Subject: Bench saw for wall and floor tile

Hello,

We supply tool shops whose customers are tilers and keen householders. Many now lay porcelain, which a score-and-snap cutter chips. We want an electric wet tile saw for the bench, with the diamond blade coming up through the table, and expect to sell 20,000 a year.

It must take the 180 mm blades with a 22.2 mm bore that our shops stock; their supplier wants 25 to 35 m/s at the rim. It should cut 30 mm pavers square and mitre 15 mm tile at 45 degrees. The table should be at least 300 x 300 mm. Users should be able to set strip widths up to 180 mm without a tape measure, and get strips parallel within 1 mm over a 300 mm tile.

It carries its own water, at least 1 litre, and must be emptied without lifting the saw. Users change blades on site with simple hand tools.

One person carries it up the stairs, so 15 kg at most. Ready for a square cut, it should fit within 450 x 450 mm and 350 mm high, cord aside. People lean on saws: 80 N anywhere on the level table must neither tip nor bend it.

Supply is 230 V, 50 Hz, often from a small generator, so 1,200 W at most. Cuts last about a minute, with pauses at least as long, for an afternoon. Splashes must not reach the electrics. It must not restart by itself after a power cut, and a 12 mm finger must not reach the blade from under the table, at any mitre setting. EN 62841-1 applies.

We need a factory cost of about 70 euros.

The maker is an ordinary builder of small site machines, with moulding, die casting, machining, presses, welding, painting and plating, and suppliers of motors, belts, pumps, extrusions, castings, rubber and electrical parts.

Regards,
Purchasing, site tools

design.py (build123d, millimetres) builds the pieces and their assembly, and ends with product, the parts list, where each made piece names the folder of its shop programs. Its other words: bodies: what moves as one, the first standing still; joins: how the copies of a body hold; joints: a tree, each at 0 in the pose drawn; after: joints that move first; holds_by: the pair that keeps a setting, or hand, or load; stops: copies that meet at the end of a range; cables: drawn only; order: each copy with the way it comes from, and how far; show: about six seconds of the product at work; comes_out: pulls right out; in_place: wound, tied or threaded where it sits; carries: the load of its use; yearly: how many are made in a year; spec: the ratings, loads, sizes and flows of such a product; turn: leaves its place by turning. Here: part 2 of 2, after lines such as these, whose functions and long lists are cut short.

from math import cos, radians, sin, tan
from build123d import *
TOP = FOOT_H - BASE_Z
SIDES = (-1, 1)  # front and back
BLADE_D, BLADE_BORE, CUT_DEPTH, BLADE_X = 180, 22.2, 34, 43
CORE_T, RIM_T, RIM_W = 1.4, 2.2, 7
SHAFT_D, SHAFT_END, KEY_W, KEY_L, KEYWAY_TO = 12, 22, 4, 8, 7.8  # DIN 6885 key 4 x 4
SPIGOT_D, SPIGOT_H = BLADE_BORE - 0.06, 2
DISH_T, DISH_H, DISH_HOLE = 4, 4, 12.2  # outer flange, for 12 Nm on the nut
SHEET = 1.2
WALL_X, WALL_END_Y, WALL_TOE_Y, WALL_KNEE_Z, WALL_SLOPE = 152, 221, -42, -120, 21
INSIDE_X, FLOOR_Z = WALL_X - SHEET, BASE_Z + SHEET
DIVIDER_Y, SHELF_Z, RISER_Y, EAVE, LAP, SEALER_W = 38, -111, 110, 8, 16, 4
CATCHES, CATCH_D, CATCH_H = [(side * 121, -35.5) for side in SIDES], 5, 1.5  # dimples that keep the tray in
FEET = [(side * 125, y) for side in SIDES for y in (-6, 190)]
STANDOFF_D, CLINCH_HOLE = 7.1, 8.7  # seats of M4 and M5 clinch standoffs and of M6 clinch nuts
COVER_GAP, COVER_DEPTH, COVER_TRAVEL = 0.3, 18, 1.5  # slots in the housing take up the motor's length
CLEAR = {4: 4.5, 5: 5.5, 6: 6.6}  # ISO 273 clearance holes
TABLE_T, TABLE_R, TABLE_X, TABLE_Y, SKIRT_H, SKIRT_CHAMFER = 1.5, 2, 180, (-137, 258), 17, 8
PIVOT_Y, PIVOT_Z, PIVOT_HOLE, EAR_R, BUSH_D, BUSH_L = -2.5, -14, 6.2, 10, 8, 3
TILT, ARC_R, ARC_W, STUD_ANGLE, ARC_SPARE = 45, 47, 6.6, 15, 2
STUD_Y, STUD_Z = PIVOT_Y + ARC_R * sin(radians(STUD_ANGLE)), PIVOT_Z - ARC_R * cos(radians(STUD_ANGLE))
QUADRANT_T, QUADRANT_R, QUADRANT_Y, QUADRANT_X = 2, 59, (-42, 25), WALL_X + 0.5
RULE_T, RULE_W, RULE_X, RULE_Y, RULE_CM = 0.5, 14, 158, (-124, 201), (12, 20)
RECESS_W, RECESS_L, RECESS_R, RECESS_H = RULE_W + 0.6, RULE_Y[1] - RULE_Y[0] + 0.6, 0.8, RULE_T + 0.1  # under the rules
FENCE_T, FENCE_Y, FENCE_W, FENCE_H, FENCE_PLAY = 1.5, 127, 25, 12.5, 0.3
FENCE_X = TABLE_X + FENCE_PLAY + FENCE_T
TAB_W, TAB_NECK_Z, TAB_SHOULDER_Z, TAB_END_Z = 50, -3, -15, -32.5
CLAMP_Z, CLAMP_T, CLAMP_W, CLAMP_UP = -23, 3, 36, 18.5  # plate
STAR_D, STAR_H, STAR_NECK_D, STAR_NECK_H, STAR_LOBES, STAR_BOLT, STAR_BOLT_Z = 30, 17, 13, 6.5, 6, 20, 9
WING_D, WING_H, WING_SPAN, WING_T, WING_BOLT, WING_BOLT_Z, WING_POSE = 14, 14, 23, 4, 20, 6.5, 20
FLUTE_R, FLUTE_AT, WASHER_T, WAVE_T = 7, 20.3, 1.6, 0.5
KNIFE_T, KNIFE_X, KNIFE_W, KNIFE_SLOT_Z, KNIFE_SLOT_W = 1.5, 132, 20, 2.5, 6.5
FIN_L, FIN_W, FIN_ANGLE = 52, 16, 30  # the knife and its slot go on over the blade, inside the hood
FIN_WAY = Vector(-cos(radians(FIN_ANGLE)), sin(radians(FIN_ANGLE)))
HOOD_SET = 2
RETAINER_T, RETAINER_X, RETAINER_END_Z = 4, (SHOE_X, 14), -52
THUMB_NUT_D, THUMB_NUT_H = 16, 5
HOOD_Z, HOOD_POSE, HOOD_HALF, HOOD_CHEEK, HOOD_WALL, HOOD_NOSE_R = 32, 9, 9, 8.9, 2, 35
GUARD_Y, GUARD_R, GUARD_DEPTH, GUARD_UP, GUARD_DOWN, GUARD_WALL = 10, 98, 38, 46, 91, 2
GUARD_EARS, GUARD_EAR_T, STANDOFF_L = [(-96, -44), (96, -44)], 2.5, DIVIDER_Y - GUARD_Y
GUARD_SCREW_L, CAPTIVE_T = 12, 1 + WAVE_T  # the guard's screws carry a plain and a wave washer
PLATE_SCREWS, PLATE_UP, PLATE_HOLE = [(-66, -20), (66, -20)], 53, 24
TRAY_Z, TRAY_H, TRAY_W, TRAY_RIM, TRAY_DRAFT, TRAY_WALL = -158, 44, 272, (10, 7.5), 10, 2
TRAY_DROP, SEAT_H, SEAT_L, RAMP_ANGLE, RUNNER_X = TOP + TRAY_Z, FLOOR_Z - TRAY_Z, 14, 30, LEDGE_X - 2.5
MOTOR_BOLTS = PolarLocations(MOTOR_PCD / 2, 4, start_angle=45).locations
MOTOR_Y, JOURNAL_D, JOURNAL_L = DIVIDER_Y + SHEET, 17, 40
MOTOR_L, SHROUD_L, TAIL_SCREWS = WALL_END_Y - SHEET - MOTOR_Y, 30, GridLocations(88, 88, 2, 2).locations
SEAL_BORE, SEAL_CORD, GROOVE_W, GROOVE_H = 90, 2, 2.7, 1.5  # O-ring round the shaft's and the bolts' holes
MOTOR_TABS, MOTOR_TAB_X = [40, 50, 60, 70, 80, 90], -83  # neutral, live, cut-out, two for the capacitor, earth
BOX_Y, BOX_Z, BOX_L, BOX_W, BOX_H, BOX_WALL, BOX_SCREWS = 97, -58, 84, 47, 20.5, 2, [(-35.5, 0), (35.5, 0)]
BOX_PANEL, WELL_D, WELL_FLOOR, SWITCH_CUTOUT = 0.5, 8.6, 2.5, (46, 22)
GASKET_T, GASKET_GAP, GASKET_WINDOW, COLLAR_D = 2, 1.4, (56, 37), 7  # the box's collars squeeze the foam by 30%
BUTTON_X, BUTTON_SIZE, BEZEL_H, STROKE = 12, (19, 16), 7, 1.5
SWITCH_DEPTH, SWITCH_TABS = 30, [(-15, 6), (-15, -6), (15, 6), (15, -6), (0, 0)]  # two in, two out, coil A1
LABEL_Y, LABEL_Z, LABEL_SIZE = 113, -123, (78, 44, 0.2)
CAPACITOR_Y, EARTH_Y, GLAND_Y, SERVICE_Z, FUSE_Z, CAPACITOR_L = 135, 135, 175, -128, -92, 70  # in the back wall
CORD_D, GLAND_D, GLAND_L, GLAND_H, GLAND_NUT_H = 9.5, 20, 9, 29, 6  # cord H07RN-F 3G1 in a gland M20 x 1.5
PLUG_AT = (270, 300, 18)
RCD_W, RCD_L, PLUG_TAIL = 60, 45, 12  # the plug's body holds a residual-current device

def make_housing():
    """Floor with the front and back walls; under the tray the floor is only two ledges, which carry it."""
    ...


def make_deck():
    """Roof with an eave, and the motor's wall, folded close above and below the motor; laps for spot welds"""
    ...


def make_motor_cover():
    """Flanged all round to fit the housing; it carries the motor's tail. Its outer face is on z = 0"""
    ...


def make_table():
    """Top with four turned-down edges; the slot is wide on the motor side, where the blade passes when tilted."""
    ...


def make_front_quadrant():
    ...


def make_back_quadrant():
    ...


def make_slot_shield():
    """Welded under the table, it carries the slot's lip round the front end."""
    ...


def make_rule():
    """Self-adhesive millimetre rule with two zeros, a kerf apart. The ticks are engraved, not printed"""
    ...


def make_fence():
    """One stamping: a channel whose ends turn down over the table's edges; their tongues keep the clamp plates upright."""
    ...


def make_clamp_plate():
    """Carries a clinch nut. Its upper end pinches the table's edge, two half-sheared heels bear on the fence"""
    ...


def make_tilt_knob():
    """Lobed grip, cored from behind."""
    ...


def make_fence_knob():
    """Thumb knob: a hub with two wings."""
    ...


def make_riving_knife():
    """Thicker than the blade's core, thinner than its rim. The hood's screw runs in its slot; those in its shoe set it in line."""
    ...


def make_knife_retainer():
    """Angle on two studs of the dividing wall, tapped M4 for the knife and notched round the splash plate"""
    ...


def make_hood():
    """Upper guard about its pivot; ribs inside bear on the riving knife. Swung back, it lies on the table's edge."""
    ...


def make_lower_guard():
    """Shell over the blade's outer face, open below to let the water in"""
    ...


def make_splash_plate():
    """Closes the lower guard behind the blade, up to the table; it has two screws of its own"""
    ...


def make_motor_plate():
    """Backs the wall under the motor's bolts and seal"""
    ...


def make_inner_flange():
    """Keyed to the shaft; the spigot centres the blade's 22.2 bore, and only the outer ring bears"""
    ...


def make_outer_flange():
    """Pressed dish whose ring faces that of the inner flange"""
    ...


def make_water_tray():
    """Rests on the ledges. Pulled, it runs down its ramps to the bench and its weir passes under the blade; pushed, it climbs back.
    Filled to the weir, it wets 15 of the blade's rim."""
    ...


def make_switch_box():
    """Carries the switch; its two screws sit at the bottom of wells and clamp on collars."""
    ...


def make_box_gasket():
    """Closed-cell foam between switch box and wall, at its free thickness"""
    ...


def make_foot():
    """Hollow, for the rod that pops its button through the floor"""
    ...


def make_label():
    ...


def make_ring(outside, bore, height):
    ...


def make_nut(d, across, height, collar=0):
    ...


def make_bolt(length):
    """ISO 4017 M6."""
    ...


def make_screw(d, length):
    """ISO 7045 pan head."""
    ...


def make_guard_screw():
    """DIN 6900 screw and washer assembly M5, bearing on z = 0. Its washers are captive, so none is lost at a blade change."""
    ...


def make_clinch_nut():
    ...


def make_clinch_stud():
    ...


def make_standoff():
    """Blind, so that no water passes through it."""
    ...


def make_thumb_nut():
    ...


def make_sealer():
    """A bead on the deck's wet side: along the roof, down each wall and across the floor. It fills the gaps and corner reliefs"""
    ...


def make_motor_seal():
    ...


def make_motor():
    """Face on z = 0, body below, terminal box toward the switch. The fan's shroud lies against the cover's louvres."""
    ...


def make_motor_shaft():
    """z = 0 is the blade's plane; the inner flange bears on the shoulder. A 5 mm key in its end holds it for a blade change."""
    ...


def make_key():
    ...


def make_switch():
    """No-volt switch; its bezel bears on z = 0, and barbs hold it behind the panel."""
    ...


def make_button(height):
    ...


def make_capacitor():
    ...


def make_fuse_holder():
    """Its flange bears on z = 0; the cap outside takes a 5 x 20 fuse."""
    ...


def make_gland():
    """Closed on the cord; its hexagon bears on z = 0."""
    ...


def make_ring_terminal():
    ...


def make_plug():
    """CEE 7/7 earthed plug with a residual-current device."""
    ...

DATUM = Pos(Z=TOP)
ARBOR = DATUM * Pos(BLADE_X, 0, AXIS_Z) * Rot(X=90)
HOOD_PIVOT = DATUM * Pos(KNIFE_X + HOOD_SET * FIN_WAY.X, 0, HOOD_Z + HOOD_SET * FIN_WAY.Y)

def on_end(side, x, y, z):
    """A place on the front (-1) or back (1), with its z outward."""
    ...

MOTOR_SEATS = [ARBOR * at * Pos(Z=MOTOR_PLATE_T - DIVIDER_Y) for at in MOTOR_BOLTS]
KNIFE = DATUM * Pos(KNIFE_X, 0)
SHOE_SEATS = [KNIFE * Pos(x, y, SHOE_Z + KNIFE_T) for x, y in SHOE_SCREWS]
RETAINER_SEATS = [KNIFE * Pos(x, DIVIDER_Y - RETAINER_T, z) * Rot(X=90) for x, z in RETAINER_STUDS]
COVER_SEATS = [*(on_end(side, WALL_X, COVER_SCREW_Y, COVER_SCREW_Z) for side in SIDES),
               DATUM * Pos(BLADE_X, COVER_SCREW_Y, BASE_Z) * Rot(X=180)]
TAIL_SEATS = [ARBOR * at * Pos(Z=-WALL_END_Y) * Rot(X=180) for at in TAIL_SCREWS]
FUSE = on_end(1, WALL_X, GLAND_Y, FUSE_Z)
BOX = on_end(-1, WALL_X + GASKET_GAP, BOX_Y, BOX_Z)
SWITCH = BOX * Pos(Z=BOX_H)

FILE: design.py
EARTH = on_end(1, INSIDE_X, EARTH_Y, FUSE_Z) * Rot(X=180)
# The knobs at the back repeat those at the front
TILT_KNOBS = [on_end(side, QUADRANT_X + QUADRANT_T + WASHER_T, STUD_Y, STUD_Z) for side in SIDES]
FENCE_KNOBS = [on_end(side, FENCE_X + WASHER_T, FENCE_Y, CLAMP_Z) * Rot(Z=WING_POSE) for side in SIDES]

CLAMPS = [on_end(side, TABLE_X - TABLE_T - CLAMP_T, FENCE_Y, CLAMP_Z) for side in SIDES]
HOOD_NUT = HOOD_PIVOT * Rot(X=-90) * Pos(Z=HOOD_CHEEK + 1)

if __name__ == "__main__":
    foot, rule, tilt_knob, fence_knob, clamp_plate = make_foot(), make_rule(), make_tilt_knob(), make_fence_knob(), make_clamp_plate()
    wide_washer, washer_m6, washer_m5 = make_ring(18, 6.4, WASHER_T), make_ring(12, 6.4, WASHER_T), make_ring(10, 5.3, 1)
    screw_m4, nut_m5, locknut_m5 = make_screw(4, 8), make_nut(5, 8, 4.7), make_nut(5, 8, 4.7, 1.5)
    standoff_m4, toothed_m4 = make_ring(STANDOFF_D, 4, 6), make_ring(8, 4.3, 0.5)
    assembly = Compound(children=[
        DATUM * make_housing(),  # Housing-1
        DATUM * make_deck(),  # Deck-1
        DATUM * make_sealer(),  # Sealer-1
        *[at * Pos(Z=-RETAINER_T - SHEET) * make_clinch_stud() for at in RETAINER_SEATS],  # Retainer stud
        KNIFE * make_knife_retainer(),  # Knife retainer-1
        *[at * washer_m5 for at in RETAINER_SEATS],  # Retainer washer
        *[at * Pos(Z=1) * locknut_m5 for at in RETAINER_SEATS],  # Retainer nut
        *[Pos(x, y) * foot for x, y in FEET],  # Foot
        *[on_end(side, INSIDE_X, STUD_Y, STUD_Z) * Rot(X=180) * make_clinch_nut() for side in SIDES],  # Clinch nut
        *[ARBOR * Pos(x, y, -MOTOR_Y) * make_standoff() for x, y in GUARD_EARS + PLATE_SCREWS],  # Standoff
        ARBOR * Pos(Z=-MOTOR_Y) * make_motor(),  # Motor-1
        ARBOR * make_motor_shaft(),  # Motor shaft-1
        ARBOR * Pos(Z=SEAL_CORD / 2 - GROOVE_H - MOTOR_Y) * make_motor_seal(),  # Motor seal-1
        ARBOR * Pos(Z=-DIVIDER_Y) * make_motor_plate(),  # Motor plate-1
        *[at * washer_m6 for at in MOTOR_SEATS],  # Motor washer
        *[at * Pos(Z=WASHER_T) * make_ring(11.8, 6.1, WASHER_T) for at in MOTOR_SEATS],  # Motor spring washer
        *[at * Pos(Z=2 * WASHER_T) * make_bolt(16) for at in MOTOR_SEATS],  # Motor bolt
        on_end(1, INSIDE_X, CAPACITOR_Y, SERVICE_Z) * make_capacitor(),  # Capacitor-1
        on_end(1, WALL_X, CAPACITOR_Y, SERVICE_Z) * make_ring(15, 8.4, 0.8),  # Capacitor washer-1
        on_end(1, WALL_X + 0.8, CAPACITOR_Y, SERVICE_Z) * make_nut(8, 13, 6.8),  # Capacitor nut-1
        FUSE * make_fuse_holder(),  # Fuse holder-1
        FUSE * Pos(Z=-SHEET - 3) * make_nut(12, 15, 3),  # Fuse nut-1
        on_end(1, WALL_X, GLAND_Y, SERVICE_Z) * make_gland(),  # Cable gland-1
        on_end(1, INSIDE_X - GLAND_NUT_H, GLAND_Y, SERVICE_Z) * make_nut(GLAND_D, 26, GLAND_NUT_H),  # Gland nut-1
        on_end(1, WALL_X, EARTH_Y, FUSE_Z) * make_screw(5, 16),  # Earth stud-1
        EARTH * make_ring(10, 5.3, 0.6),  # Toothed washer-1
        EARTH * Pos(Z=0.6) * nut_m5,  # Earth nut-1
        EARTH * Pos(Z=5.3) * make_ring_terminal(),  # Earth terminal-1
        EARTH * Pos(Z=6.1) * Rot(Z=-90) * make_ring_terminal(),  # Earth terminal-2
        EARTH * Pos(Z=6.9) * make_ring(9.2, 5.1, 1.2),  # Earth spring washer-1
        EARTH * Pos(Z=8.1) * nut_m5,  # Earth nut-2
        Pos(PLUG_AT) * Rot(Y=90) * make_plug(),  # Plug-1
        *[BOX * Pos(x, y, -GASKET_GAP) * Rot(X=180) * standoff_m4 for x, y in BOX_SCREWS],  # Box standoff
        BOX * Pos(Z=-GASKET_GAP) * make_box_gasket(),  # Box gasket-1
        BOX * make_switch_box(),  # Switch box-1
        *[BOX * Pos(x, y, WELL_FLOOR) * make_screw(4, 10) for x, y in BOX_SCREWS],  # Box screw
        SWITCH * make_switch(),  # Switch-1
        SWITCH * Pos(-BUTTON_X, 0, 1 + STROKE) * make_button(10),  # Stop button-1
        SWITCH * Pos(BUTTON_X, 0, 1 + STROKE) * make_button(5.5),  # Start button-1
        on_end(-1, WALL_X, LABEL_Y, LABEL_Z) * make_label(),  # Rating label-1
        DATUM * Pos(0, WALL_END_Y) * Rot(X=90) * make_motor_cover(),  # Motor cover-1
        *[at * Pos(Z=-SHEET - COVER_GAP) * Rot(X=180) * standoff_m4 for at in COVER_SEATS],  # Cover standoff
        *[at * toothed_m4 for at in COVER_SEATS + TAIL_SEATS],  # Cover washer
        *[at * Pos(Z=0.5) * screw_m4 for at in COVER_SEATS + TAIL_SEATS],  # Cover screw
        ARBOR * Pos(Z=-GUARD_Y - SHEET) * make_splash_plate(),  # Splash plate-1
        *[ARBOR * Pos(x, y, -GUARD_Y) * make_screw(5, 8) for x, y in PLATE_SCREWS],  # Plate screw
        ARBOR * make_key(),  # Key-1
        ARBOR * Pos(Z=-CORE_T / 2) * make_inner_flange(),  # Inner flange-1
        ARBOR * Pos(Z=-CORE_T / 2) * make_ring(BLADE_D - 2 * RIM_W, BLADE_BORE, CORE_T),  # Blade core-1
        ARBOR * Pos(Z=-RIM_T / 2) * make_ring(BLADE_D, BLADE_D - 2 * RIM_W, RIM_T),  # Blade rim-1
        ARBOR * Pos(Z=CORE_T / 2) * make_outer_flange(),  # Outer flange-1
        ARBOR * Pos(Z=CORE_T / 2 + DISH_T + DISH_H) * make_nut(SHAFT_D, 18, 10.8),  # Shaft nut-1
        ARBOR * Pos(Z=-GUARD_Y) * make_lower_guard(),  # Lower guard-1
        *[ARBOR * Pos(x, y, GUARD_EAR_T - GUARD_Y) * make_guard_screw() for x, y in GUARD_EARS],  # Guard screw
        DATUM * make_table(),  # Table-1
        DATUM * Pos(-QUADRANT_X, PIVOT_Y, PIVOT_Z) * make_front_quadrant(),  # Front quadrant-1
        DATUM * Pos(QUADRANT_X, PIVOT_Y, PIVOT_Z) * make_back_quadrant(),  # Back quadrant-1
        DATUM * make_slot_shield(),  # Slot shield-1
        *[DATUM * Pos(side * RULE_X, 0, -RECESS_H) * rule for side in SIDES],  # Rule
        *[on_end(side, WALL_X, PIVOT_Y, PIVOT_Z) * make_ring(BUSH_D, PIVOT_HOLE, BUSH_L) for side in SIDES],  # Pivot bush
        *[on_end(side, WALL_X + BUSH_L, PIVOT_Y, PIVOT_Z) * make_bolt(12) for side in SIDES],  # Pivot bolt
        *[on_end(side, INSIDE_X, PIVOT_Y, PIVOT_Z) * Rot(X=180) * make_nut(6, 10, 5.2, 1.8) for side in SIDES],  # Pivot nut
        *[at * Pos(Z=-WASHER_T) * wide_washer for at in TILT_KNOBS],  # Tilt washer
        *[at * tilt_knob for at in TILT_KNOBS],  # Tilt knob
        *[at * Pos(Z=STAR_BOLT_Z) * make_bolt(STAR_BOLT) for at in TILT_KNOBS],  # Tilt stud
        KNIFE * make_riving_knife(),  # Riving knife-1

        *[at * make_ring(7.6, 4.1, 0.9) for at in SHOE_SEATS],  # Knife spring washer
        *[at * Pos(Z=0.9) * screw_m4 for at in SHOE_SEATS],  # Knife screw
        HOOD_PIVOT * Rot(Y=HOOD_POSE) * make_hood(),  # Hood-1
        HOOD_PIVOT * Rot(X=90) * Pos(Z=HOOD_CHEEK) * make_screw(5, 25),  # Hood screw-1
        HOOD_NUT * Pos(Z=-1) * washer_m5,  # Hood washer-1
        HOOD_NUT * make_thumb_nut(),  # Hood nut-1
        DATUM * Pos(0, FENCE_Y) * make_fence(),  # Fence-1
        *[at * clamp_plate for at in CLAMPS],  # Clamp plate
        *[at * Rot(X=180) * make_clinch_nut() for at in CLAMPS],  # Clamp nut
        *[at * Pos(Z=-WASHER_T) * wide_washer for at in FENCE_KNOBS],  # Fence washer
        *[at * fence_knob for at in FENCE_KNOBS],  # Fence knob
        *[at * Pos(Z=WING_BOLT_Z) * make_bolt(WING_BOLT) for at in FENCE_KNOBS],  # Fence stud
        DATUM * Pos(Z=TRAY_Z) * make_water_tray(),  # Water tray-1
    ])


def made(folder, material, finish):
    return {"folder": folder, "material": material, "finish": finish}


def bought(name, finish="zinc steel", material="steel", **more):
    return {"bought": name, "finish": finish, "material": material, **more}


def thread(male, d, pitch, start, end):
    return {"male": male, "d": d, "pitch": pitch, "from": list(start), "to": list(end)}


def point(place, x=0, y=0, z=0):
    return [round(v, 3) for v in (place * Pos(x, y, z)).position]


def copies(name, count):
    return [f"{name}-{n + 1}" for n in range(count)]


def put(names, way, travel):
    return {"put": [names] if isinstance(names, str) else names, "from": way, "travel": travel}


def wire(colour, *through, d=2.6):
    return {"d": d, "finish": colour, "through": [["frame", at, way] for at, way in through]}


BLACK, ORANGE, AMBER, ZINC, DC01 = "#101010 paint", "#f38600 plastic", "#ffae10 plastic", "zinc steel", "steel DC01"
MOTOR = "induction motor 230 V 1000 W 2950 rpm with shrouded fan, shaft seal and thermal cut-out"
NVR = "no-volt release switch 2-pole 250 V 10 A IP54 with coil terminal A1"
BLADE = "diamond blade 180 x 22.2 x 2.2, continuous rim"
X, Y, Z, NX, NY, NZ = [1, 0, 0], [0, 1, 0], [0, 0, 1], [-1, 0, 0], [0, -1, 0], [0, 0, -1]
ENDS, COVER_WAYS = [("front", 1, NX), ("back", 2, X)], [(1, NX), (2, X), (3, NZ)]
HOOD_DOWN, HOOD_UP = -16.4, 177.6
HOOD_LOW, HOOD_HIGH = (5 - KNIFE_SLOT_W) / 2 - HOOD_SET, FIN_L + (CLEAR[5] - 5) / 2 - HOOD_SET

TRAY_LIFT = CATCH_H + 0.1
FENCE_IN, FENCE_OFF = FENCE_Y - FENCE_W / 2 - RIM_T / 2, TABLE_Y[1] + TAB_W / 2 - FENCE_Y
GLAND = on_end(1, WALL_X, GLAND_Y, SERVICE_Z)
CORD_END = point(GLAND, z=-20)
SWITCH_TAB = [point(SWITCH, x, y, -SWITCH_DEPTH - 8) for x, y in SWITCH_TABS]
MOTOR_TAB = [point(ARBOR, MOTOR_TAB_X, 0, -MOTOR_Y - z) for z in MOTOR_TABS]
CAPACITOR_TAB = [point(on_end(1, INSIDE_X, CAPACITOR_Y, SERVICE_Z), x, 0, -CAPACITOR_L - 8) for x in (-6, 6)]
FUSE_TAB = [point(FUSE, x, 0, -33) for x in (-3, 3)]
EARTH_TAB = [point(EARTH, 17, 0, 5.7), point(EARTH, 0, -17, 6.5)]
UNDER_MOTOR = TOP + SERVICE_Z

product = {
    "name": "Wet tile cutter 180 mm",
    "yearly": 20000,
    "pieces": {
        "Housing": made("housing", DC01, BLACK),
        "Deck": made("deck", DC01, BLACK),
        "Knife retainer": made("knife_retainer", "mild steel S235", ZINC),
        "Motor cover": made("motor_cover", DC01, BLACK),
        "Table": made("table", DC01, BLACK),
        "Front quadrant": made("front_quadrant", DC01, BLACK),
        "Back quadrant": made("back_quadrant", DC01, BLACK),
        "Slot shield": made("slot_shield", DC01, BLACK),
        "Rule": made("rule", "PET", "#f2f0ea plastic"),
        "Fence": made("fence", DC01, ZINC),
        "Clamp plate": made("clamp_plate", DC01, ZINC),
        "Riving knife": made("riving_knife", "stainless steel 420", "stainless steel"),
        "Motor plate": made("motor_plate", DC01, ZINC),
        "Splash plate": made("splash_plate", DC01, BLACK),
        "Inner flange": made("inner_flange", "free-cutting steel 11SMnPb30", ZINC),
        "Outer flange": made("outer_flange", "structural steel S355", ZINC),
        "Hood": made("hood", "ABS", ORANGE),
        "Lower guard": made("lower_guard", "PP", "#141414 plastic"),
        "Water tray": made("water_tray", "PP", "#242424 plastic"),
        "Switch box": made("switch_box", "ABS V0", "#141414 plastic"),
        "Box gasket": made("box_gasket", "foam", "black rubber"),  # closed-cell EPDM sponge
        "Tilt knob": made("tilt_knob", "PA6", AMBER),
        "Fence knob": made("fence_knob", "PA6", AMBER),
        "Foot": made("foot", "rubber EPDM", "black rubber"),
        "Rating label": made("label", "PET", "#050505 plastic"),
        "Motor": bought(MOTOR, "aluminium", "aluminium", grams=5800,
                        threads=[*(thread(False, 6, 1, point(at), point(at, z=-15)) for at in MOTOR_BOLTS),
                                 *(thread(False, 4, 0.7, point(at, z=-MOTOR_L), point(at, z=10 - MOTOR_L)) for at in TAIL_SCREWS)]),
        "Motor seal": {"bought": f"ORING {SEAL_BORE}x{SEAL_CORD}", "finish": "black rubber"},
        "Sealer": bought("polyurethane seam sealer", "black rubber", "rubber"),
        "Standoff": bought(f"blind self-clinching standoff M5 x {STANDOFF_L}",
                           threads=[thread(False, 5, 0.8, (0, 0, STANDOFF_L), (0, 0, STANDOFF_L - 10))]),
        "Motor shaft": bought(MOTOR, "steel", threads=[thread(True, SHAFT_D, 1.75, (0, 0, SHAFT_END), (0, 0, SPIGOT_H))]),
        "Key": bought("parallel key DIN 6885 A 4x4x8", "steel"),
        "Blade core": bought(BLADE, "#e8a800 paint"),
        "Blade rim": bought(BLADE, "steel"),
        "Switch": bought(NVR, "#1c1c1c plastic", "PA6 V0", grams=50),
        "Stop button": bought(NVR, "#d06a68 plastic", "PA6 V0", grams=3),
        "Start button": bought(NVR, "#3cb878 plastic", "PA6 V0", grams=2),
        "Capacitor": bought("motor run capacitor 16 uF 450 V with M8 stud", "white plastic", "PP", grams=70,
                            threads=[thread(True, 8, 1.25, (0, 0, 10), (0, 0, 0))]),
        "Plug": bought("earthed plug CEE 7/7 250 V 16 A IP54 with 30 mA residual-current device, on cord H07RN-F 3G1",
                       "black plastic", "PVC", grams=220),
        "Cable gland": bought(f"cable gland M{GLAND_D}x1.5 IP68, clamping 6 to 12 mm", "black plastic", "PA6",
                              threads=[thread(True, GLAND_D, 1.5, (0, 0, -GLAND_L), (0, 0, 0))]),
        "Gland nut": bought(f"gland locknut M{GLAND_D}x1.5", "black plastic", "PA6",
                            threads=[thread(False, GLAND_D, 1.5, (0, 0, 0), (0, 0, GLAND_NUT_H))]),
        "Fuse holder": bought("panel fuse holder 250 V IP67 with fuse 5x20 T 6.3 A", "black plastic", "PA6 V0", grams=8,
                              threads=[thread(True, 12, 1, (0, 0, -10), (0, 0, 0))]),
        "Fuse nut": bought("locknut M12x1", "black plastic", "PA6 V0", threads=[thread(False, 12, 1, (0, 0, 0), (0, 0, 3))]),
        "Earth terminal": bought("ring terminal M5", "brass", "brass"),
        "Hood nut": bought(f"knurled thumb nut M5, {THUMB_NUT_D} x {THUMB_NUT_H}",
                           threads=[thread(False, 5, 0.8, (0, 0, 0), (0, 0, THUMB_NUT_H))]),
        "Guard screw": bought(f"pan head screw DIN 6900 M5x{GUARD_SCREW_L} with captive wave washer and plain washer",
                              threads=[thread(True, 5, 0.8, (0, 0, CAPTIVE_T - GUARD_SCREW_L), (0, 0, 0))]),
        "Pivot bush": bought(f"steel spacer sleeve {PIVOT_HOLE} x {BUSH_D} x {BUSH_L}"),
        **{name: bought(f"toothed lock washer DIN 6798 A {bore}")
           for name, bore in (("Cover washer", 4.3), ("Toothed washer", 5.3), ("Capacitor washer", 8.4))},
        **{f"{name} spring washer": bought(f"spring lock washer DIN 127 B {d}") for name, d in (("Knife", 4), ("Earth", 5), ("Motor", 6))},
        **{f"{name} washer": bought("wide washer ISO 7093 6.4 x 18") for name in ("Tilt", "Fence")},
        **{name: {"bought": size, "finish": ZINC} for name, size in {
            "Clinch nut": "CLINCH M6", "Clamp nut": "CLINCH M6", "Plate screw": "ISO7045 M5x8", "Motor washer": "ISO7089 M6",
            "Motor bolt": "ISO4017 M6x16", "Capacitor nut": "ISO4032 M8", "Earth stud": "ISO7045 M5x16", "Earth nut": "ISO4032 M5",
            "Box screw": "ISO7045 M4x10", "Cover screw": "ISO7045 M4x8", "Shaft nut": "ISO4032 M12",
            "Pivot bolt": "ISO4017 M6x12", "Pivot nut": "ISO7040 M6",
            "Tilt stud": f"ISO4017 M6x{STAR_BOLT}", "Fence stud": f"ISO4017 M6x{WING_BOLT}", "Knife screw": "ISO7045 M4x8",
            "Box standoff": "STANDOFF M4x6", "Cover standoff": "STANDOFF M4x6",
            "Retainer stud": "STUD M5x15", "Retainer washer": "ISO7089 M5", "Retainer nut": "ISO7040 M5",
            "Hood screw": "ISO7045 M5x25", "Hood washer": "ISO7089 M5"}.items()},
    },
    "bodies": {
        "frame": ["Housing-1"],
        "spindle": ["Motor shaft-1", "Key-1", "Inner flange-1", "Blade core-1", "Blade rim-1", "Outer flange-1", "Shaft nut-1"],
        "table": ["Table-1", "Front quadrant-1", "Back quadrant-1", "Slot shield-1", *copies("Rule", 2)],
        "fence": ["Fence-1", *copies("Clamp plate", 2), *copies("Clamp nut", 2), *copies("Fence washer", 2)],
        "hood pivot": ["Hood screw-1", "Hood washer-1"],
        "hood nut": ["Hood nut-1"],
        "hood": ["Hood-1"],
        "start button": ["Start button-1"],
        "stop button": ["Stop button-1"],
        **{f"{end} tilt knob": [f"Tilt knob-{n}", f"Tilt stud-{n}"] for end, n, _ in ENDS},
        **{f"{end} fence knob": [f"Fence knob-{n}", f"Fence stud-{n}"] for end, n, _ in ENDS},
    },
    "joins": [
        ["Deck-1", "Housing-1", "weld"],  # spot welds
        ["Sealer-1", "Deck-1", "glue"], ["Sealer-1", "Housing-1", "glue"], ["Water tray-1", "Housing-1", "rests"],
        ["Front quadrant-1", "Table-1", "weld"], ["Back quadrant-1", "Table-1", "weld"],  # spot welds
        ["Slot shield-1", "Table-1", "weld"],  # spot welds
        *[[name, "Housing-1", "press"] for name in copies("Clinch nut", 2) + copies("Box standoff", 2)],
        *[[name, "Motor cover-1", "press"] for name in copies("Cover standoff", 3)],
        *[[f"Clamp nut-{n}", f"Clamp plate-{n}", "press"] for n in (1, 2)],
        *[[name, "Deck-1", "press"] for name in copies("Standoff", 4) + copies("Retainer stud", 2)],
        *[[name, "Housing-1", "snap"] for name in copies("Foot", 4)],
        *[[name, "Table-1", "glue"] for name in copies("Rule", 2)],  # self-adhesive, like the label
        *[[f"{kind} knob-{n}", f"{kind} stud-{n}", "overmould"] for kind in ("Tilt", "Fence") for n in (1, 2)],
        ["Switch-1", "Switch box-1", "snap"], ["Rating label-1", "Housing-1", "glue"],
    ],
    "joints": [
        {"name": "blade", "type": "hinge", "on": "frame", "moves": "spindle", "at": point(ARBOR), "axis": NY},
        {"name": "tilt", "type": "hinge", "on": "frame", "moves": "table", "at": point(DATUM, 0, PIVOT_Y, PIVOT_Z), "axis": X,
         "range": [0, TILT], "after": {"front tilt lock": 180, "back tilt lock": 180}, "holds_by": ["Tilt washer-1", "Front quadrant-1"]},
        {"name": "rip", "type": "slide", "on": "table", "moves": "fence", "at": point(DATUM, 0, FENCE_Y), "axis": Y,
         "range": [-FENCE_IN, FENCE_OFF], "comes_out": True, "after": {"front fence lock": 180, "back fence lock": 180},
         "holds_by": ["Clamp plate-1", "Table-1"]},
        {"name": "hood height", "type": "slide", "on": "frame", "moves": "hood pivot", "at": point(HOOD_PIVOT),
         "axis": [FIN_WAY.X, 0, FIN_WAY.Y], "range": [HOOD_LOW, HOOD_HIGH], "after": {"hood lock": 180},
         "holds_by": ["Hood-1", "Riving knife-1"]},
        {"name": "hood lock", "type": "screw", "pitch": 0.8, "on": "hood pivot", "moves": "hood nut", "at": point(HOOD_NUT), "axis": Y,
         "range": [0, 3240], "comes_out": True},
        {"name": "hood", "type": "hinge", "on": "hood pivot", "moves": "hood", "at": point(HOOD_PIVOT), "axis": Y,
         "range": [HOOD_DOWN, HOOD_UP], "holds_by": ["Hood-1", "Riving knife-1"]},
        *[{"name": f"{end} tilt lock", "type": "screw", "pitch": 1, "on": "frame", "moves": f"{end} tilt knob",
           "at": point(TILT_KNOBS[n - 1]), "axis": out, "range": [0, 2880], "comes_out": True} for end, n, out in ENDS],
        *[{"name": f"{end} fence lock", "type": "screw", "pitch": 1, "on": "fence", "moves": f"{end} fence knob",
           "at": point(FENCE_KNOBS[n - 1]), "axis": out, "range": [0, 2880], "comes_out": True} for end, n, out in ENDS],
        *[{"name": name, "type": "slide", "on": "frame", "moves": f"{name} button", "at": point(SWITCH, x), "axis": X,
           "range": [0, STROKE]} for name, x in (("stop", -BUTTON_X), ("start", BUTTON_X))],
    ],
    "stops": [
        {"joint": "tilt", "at": 0, "between": ["Table-1", "Deck-1"]},
        {"joint": "tilt", "at": TILT, "between": ["Front quadrant-1", "Tilt stud-1"]},
        {"joint": "rip", "at": -FENCE_IN, "between": ["Fence-1", "Blade rim-1"]},
        *[{"joint": "hood height", "at": at, "between": ["Hood screw-1", "Riving knife-1"]} for at in (HOOD_LOW, HOOD_HIGH)],
        {"joint": "hood", "at": HOOD_DOWN, "between": ["Hood-1", "Table-1"]},
        {"joint": "hood", "at": HOOD_UP, "between": ["Hood-1", "Table-1"]},
    ],
    "cables": [
        wire("black rubber", (point(Pos(PLUG_AT), -RCD_L - PLUG_TAIL), NX), ([130, 310, 5], NX), ([90, 350, 5], Y), ([200, 400, 5], X),
             ([340, 300, 5], NY), ([275, GLAND_Y, 7], NX), (point(GLAND, z=GLAND_H), NX), (CORD_END, NX), d=CORD_D),
        # Each core ends in an insulated push-on receptacle or in its own ring terminal
        wire("brown plastic", (CORD_END, NX), (FUSE_TAB[1], X)),
        *[wire(colour, (start, NX), ([85, y, UNDER_MOTOR], NX), ([-40, y, UNDER_MOTOR], NX), (tab, NX))
          for colour, start, y, tab in (("brown plastic", FUSE_TAB[0], 172, SWITCH_TAB[0]), ("blue plastic", CORD_END, 165, SWITCH_TAB[1]))],
        wire("green plastic", (CORD_END, NX), (EARTH_TAB[0], NY)),
        wire("green plastic", (EARTH_TAB[1], Z), ([108, 152, TOP + FUSE_Z], NZ), ([85, 158, UNDER_MOTOR], NX), ([-40, 158, UNDER_MOTOR], NX),
             (MOTOR_TAB[5], X)),
        wire("brown plastic", (SWITCH_TAB[2], X), (MOTOR_TAB[1], X)),
        wire("blue plastic", (SWITCH_TAB[3], X), (MOTOR_TAB[0], X)),
        # The switch's coil and both windings reach neutral through the motor's cut-out, so a trip drops the switch
        wire("grey plastic", (SWITCH_TAB[4], X), (MOTOR_TAB[2], X)),
        *[wire("black plastic", (tab, NX), ([-40, tab[1], UNDER_MOTOR], NX), (motor_tab, X))
          for tab, motor_tab in zip(CAPACITOR_TAB, MOTOR_TAB[3:5])],
    ],
    "order": [  # the knobs are moulded round their bolts, not pushed on
        {"put": ["Housing-1"]},
        *[put(f"Clinch nut-{n}", [-out[0], 0, 0], 10) for _, n, out in ENDS],
        {"group": "deck", "steps": [{"put": ["Deck-1"]}, put(copies("Retainer stud", 2), Y, 20), put(copies("Standoff", 4), Y, 35)]},
        put("@deck", Y, 240), {"put": ["Sealer-1"], "in_place": "poured"},
        put(copies("Box standoff", 2), NX, 10), put(copies("Foot", 4), NZ, 15),
        {"group": "motor", "steps": [{"put": ["Motor-1", "Motor shaft-1"]}, put("Motor seal-1", NY, 70)]},
        put("@motor", Y, 250),
        put("Motor plate-1", NY, 70), *[put(copies(f"Motor {name}", 4), NY, 25) for name in ("washer", "spring washer", "bolt")],
        put("Knife retainer-1", NY, 80),
        put(copies("Retainer washer", 2), NY, 15), put(copies("Retainer nut", 2), NY, 15),
        put("Capacitor-1", NX, 15), put("Capacitor washer-1", X, 15), put("Capacitor nut-1", X, 15),
        put("Earth stud-1", X, 20),
        *[put(name, NX, 20)
          for name in ("Toothed washer-1", "Earth nut-1", *copies("Earth terminal", 2), "Earth spring washer-1", "Earth nut-2")],
        put("Fuse holder-1", X, 40), put("Fuse nut-1", NX, 35),
        put("Cable gland-1", X, 15), put("Gland nut-1", NX, 15), put("Plug-1", Z, 40),
        put("Box gasket-1", NX, 10), put("Switch box-1", NX, 30), put(copies("Box screw", 2), NX, 30),
        put(["Switch-1", "Stop button-1", "Start button-1"], NX, 45),
        put("Rating label-1", NX, 10),
        {"group": "cover", "steps": [{"put": ["Motor cover-1"]}, *[put(f"Cover standoff-{n}", out, 10) for n, out in COVER_WAYS]]},
        put("@cover", Y, 30), *[put(copies(f"Cover {name}", 7)[3:], Y, 15) for name in ("washer", "screw")],
        *[put(f"Cover {name}-{n}", out, 15) for n, out in COVER_WAYS for name in ("washer", "screw")],
        put("Splash plate-1", NY, 60), put(copies("Plate screw", 2), NY, 15), put("Key-1", X, 10), put("Inner flange-1", NY, 35),
        {"group": "table", "steps": [{"put": ["Table-1"]}, put(["Front quadrant-1", "Back quadrant-1"], NZ, 30),
                                     put("Slot shield-1", NZ, 30), put(copies("Rule", 2), Z, 10)]},
        put("@table", Z, 90),
        *[put(f"Pivot {name}-{n}", out, 14) for _, n, out in ENDS for name in ("bush", "bolt")],
        *[{"put": [f"Pivot nut-{n}"], "path": [[-10 * out[0], 0, 0], [0, -25, -25], [0, -130, 0]]} for _, n, out in ENDS],
        # As at a blade change: the blade goes up into the slot at a slant, and swings on to the shaft
        {"put": ["Blade core-1", "Blade rim-1"], "turn": {"at": point(DATUM, BLADE_X), "axis": NX, "angle": 45},
         "path": [[0, -45, -45], [0, -150, 0]]},
        put("Outer flange-1", NY, 30), put("Shaft nut-1", NY, 20),
        {"put": ["Lower guard-1"], "path": [[0, -40, 0], [0, 0, -10], [0, -120, 0]]},
        put(copies("Guard screw", 2), NY, 20),
        *[step for end, n, out in ENDS for step in (
            put(f"Tilt washer-{n}", out, 10),
            {"group": f"{end} tilt knob", "steps": [{"put": [f"Tilt stud-{n}"]}, put(f"Tilt knob-{n}", out, 30)]},
            put(f"@{end} tilt knob", out, 20))],
        {"put": ["Riving knife-1"], "path": [[0, -1.15, 0], [0, 0, 60]]},
        put(copies("Knife spring washer", 2), Z, 30), put(copies("Knife screw", 2), Z, 35),
        put("Hood-1", Z, 70), put("Hood screw-1", NY, 30), put("Hood washer-1", Y, 15), put("Hood nut-1", Y, 15),
        {"group": "fence", "steps": [{"put": ["Fence-1"]}, *[step for end, n, out in ENDS for step in (
            {"group": f"{end} clamp", "steps": [{"put": [f"Clamp plate-{n}"]}, put(f"Clamp nut-{n}", [-out[0], 0, 0], 10)]},
            put(f"@{end} clamp", [-out[0], 0, 0], 20),
            put(f"Fence washer-{n}", out, 10),
            {"group": f"{end} fence knob", "steps": [{"put": [f"Fence stud-{n}"]}, put(f"Fence knob-{n}", out, 30)]},
            put(f"@{end} fence knob", out, 20))]]},
        put("@fence", Y, FENCE_OFF + 5),
        # Over the catches, off the seats, down the ramps and out along the bench
        {"put": ["Water tray-1"], "path": [[0, -TRAY_LIFT, TRAY_LIFT], [0, TRAY_LIFT - SEAT_L, 0],
                                           [0, -(TRAY_DROP + TRAY_LIFT) / tan(radians(RAMP_ANGLE)), -TRAY_DROP - TRAY_LIFT], [0, -200, 0]]},
    ],
    "show": [
        {"move": {"front fence lock": 180, "back fence lock": 180}, "seconds": 0.4},
        {"move": {"rip": -50}, "seconds": 0.7},
        {"move": {"front fence lock": 0, "back fence lock": 0, "hood": -HOOD_POSE}, "seconds": 0.5},
        {"move": {"start": STROKE}, "seconds": 0.2},
        {"move": {"start": 0, "blade": 1440}, "seconds": 1.6, "steady": True},
        {"move": {"stop": STROKE}, "seconds": 0.2},
        {"move": {"stop": 0, "hood lock": 180, "front tilt lock": 180, "back tilt lock": 180}, "seconds": 0.3},
        {"move": {"hood height": FIN_L - HOOD_SET}, "seconds": 0.5},
        {"move": {"tilt": TILT}, "seconds": 1},
        {"move": {"tilt": 0}, "seconds": 0.7},
        {"move": {"hood height": 0, "hood": 0}, "seconds": 0.4},
        {"move": {"hood lock": 0, "front tilt lock": 0, "back tilt lock": 0}, "seconds": 0.2},
    ],
    "carries": [{"on": ["Table-1"], "newtons": 100}],
    "spec": {"volts": 230, "watts": 1000, "grams": 13300,
             "loads": [{"joint": "blade", "newton_metres": 5.4}]},  # the motor's stall torque
}
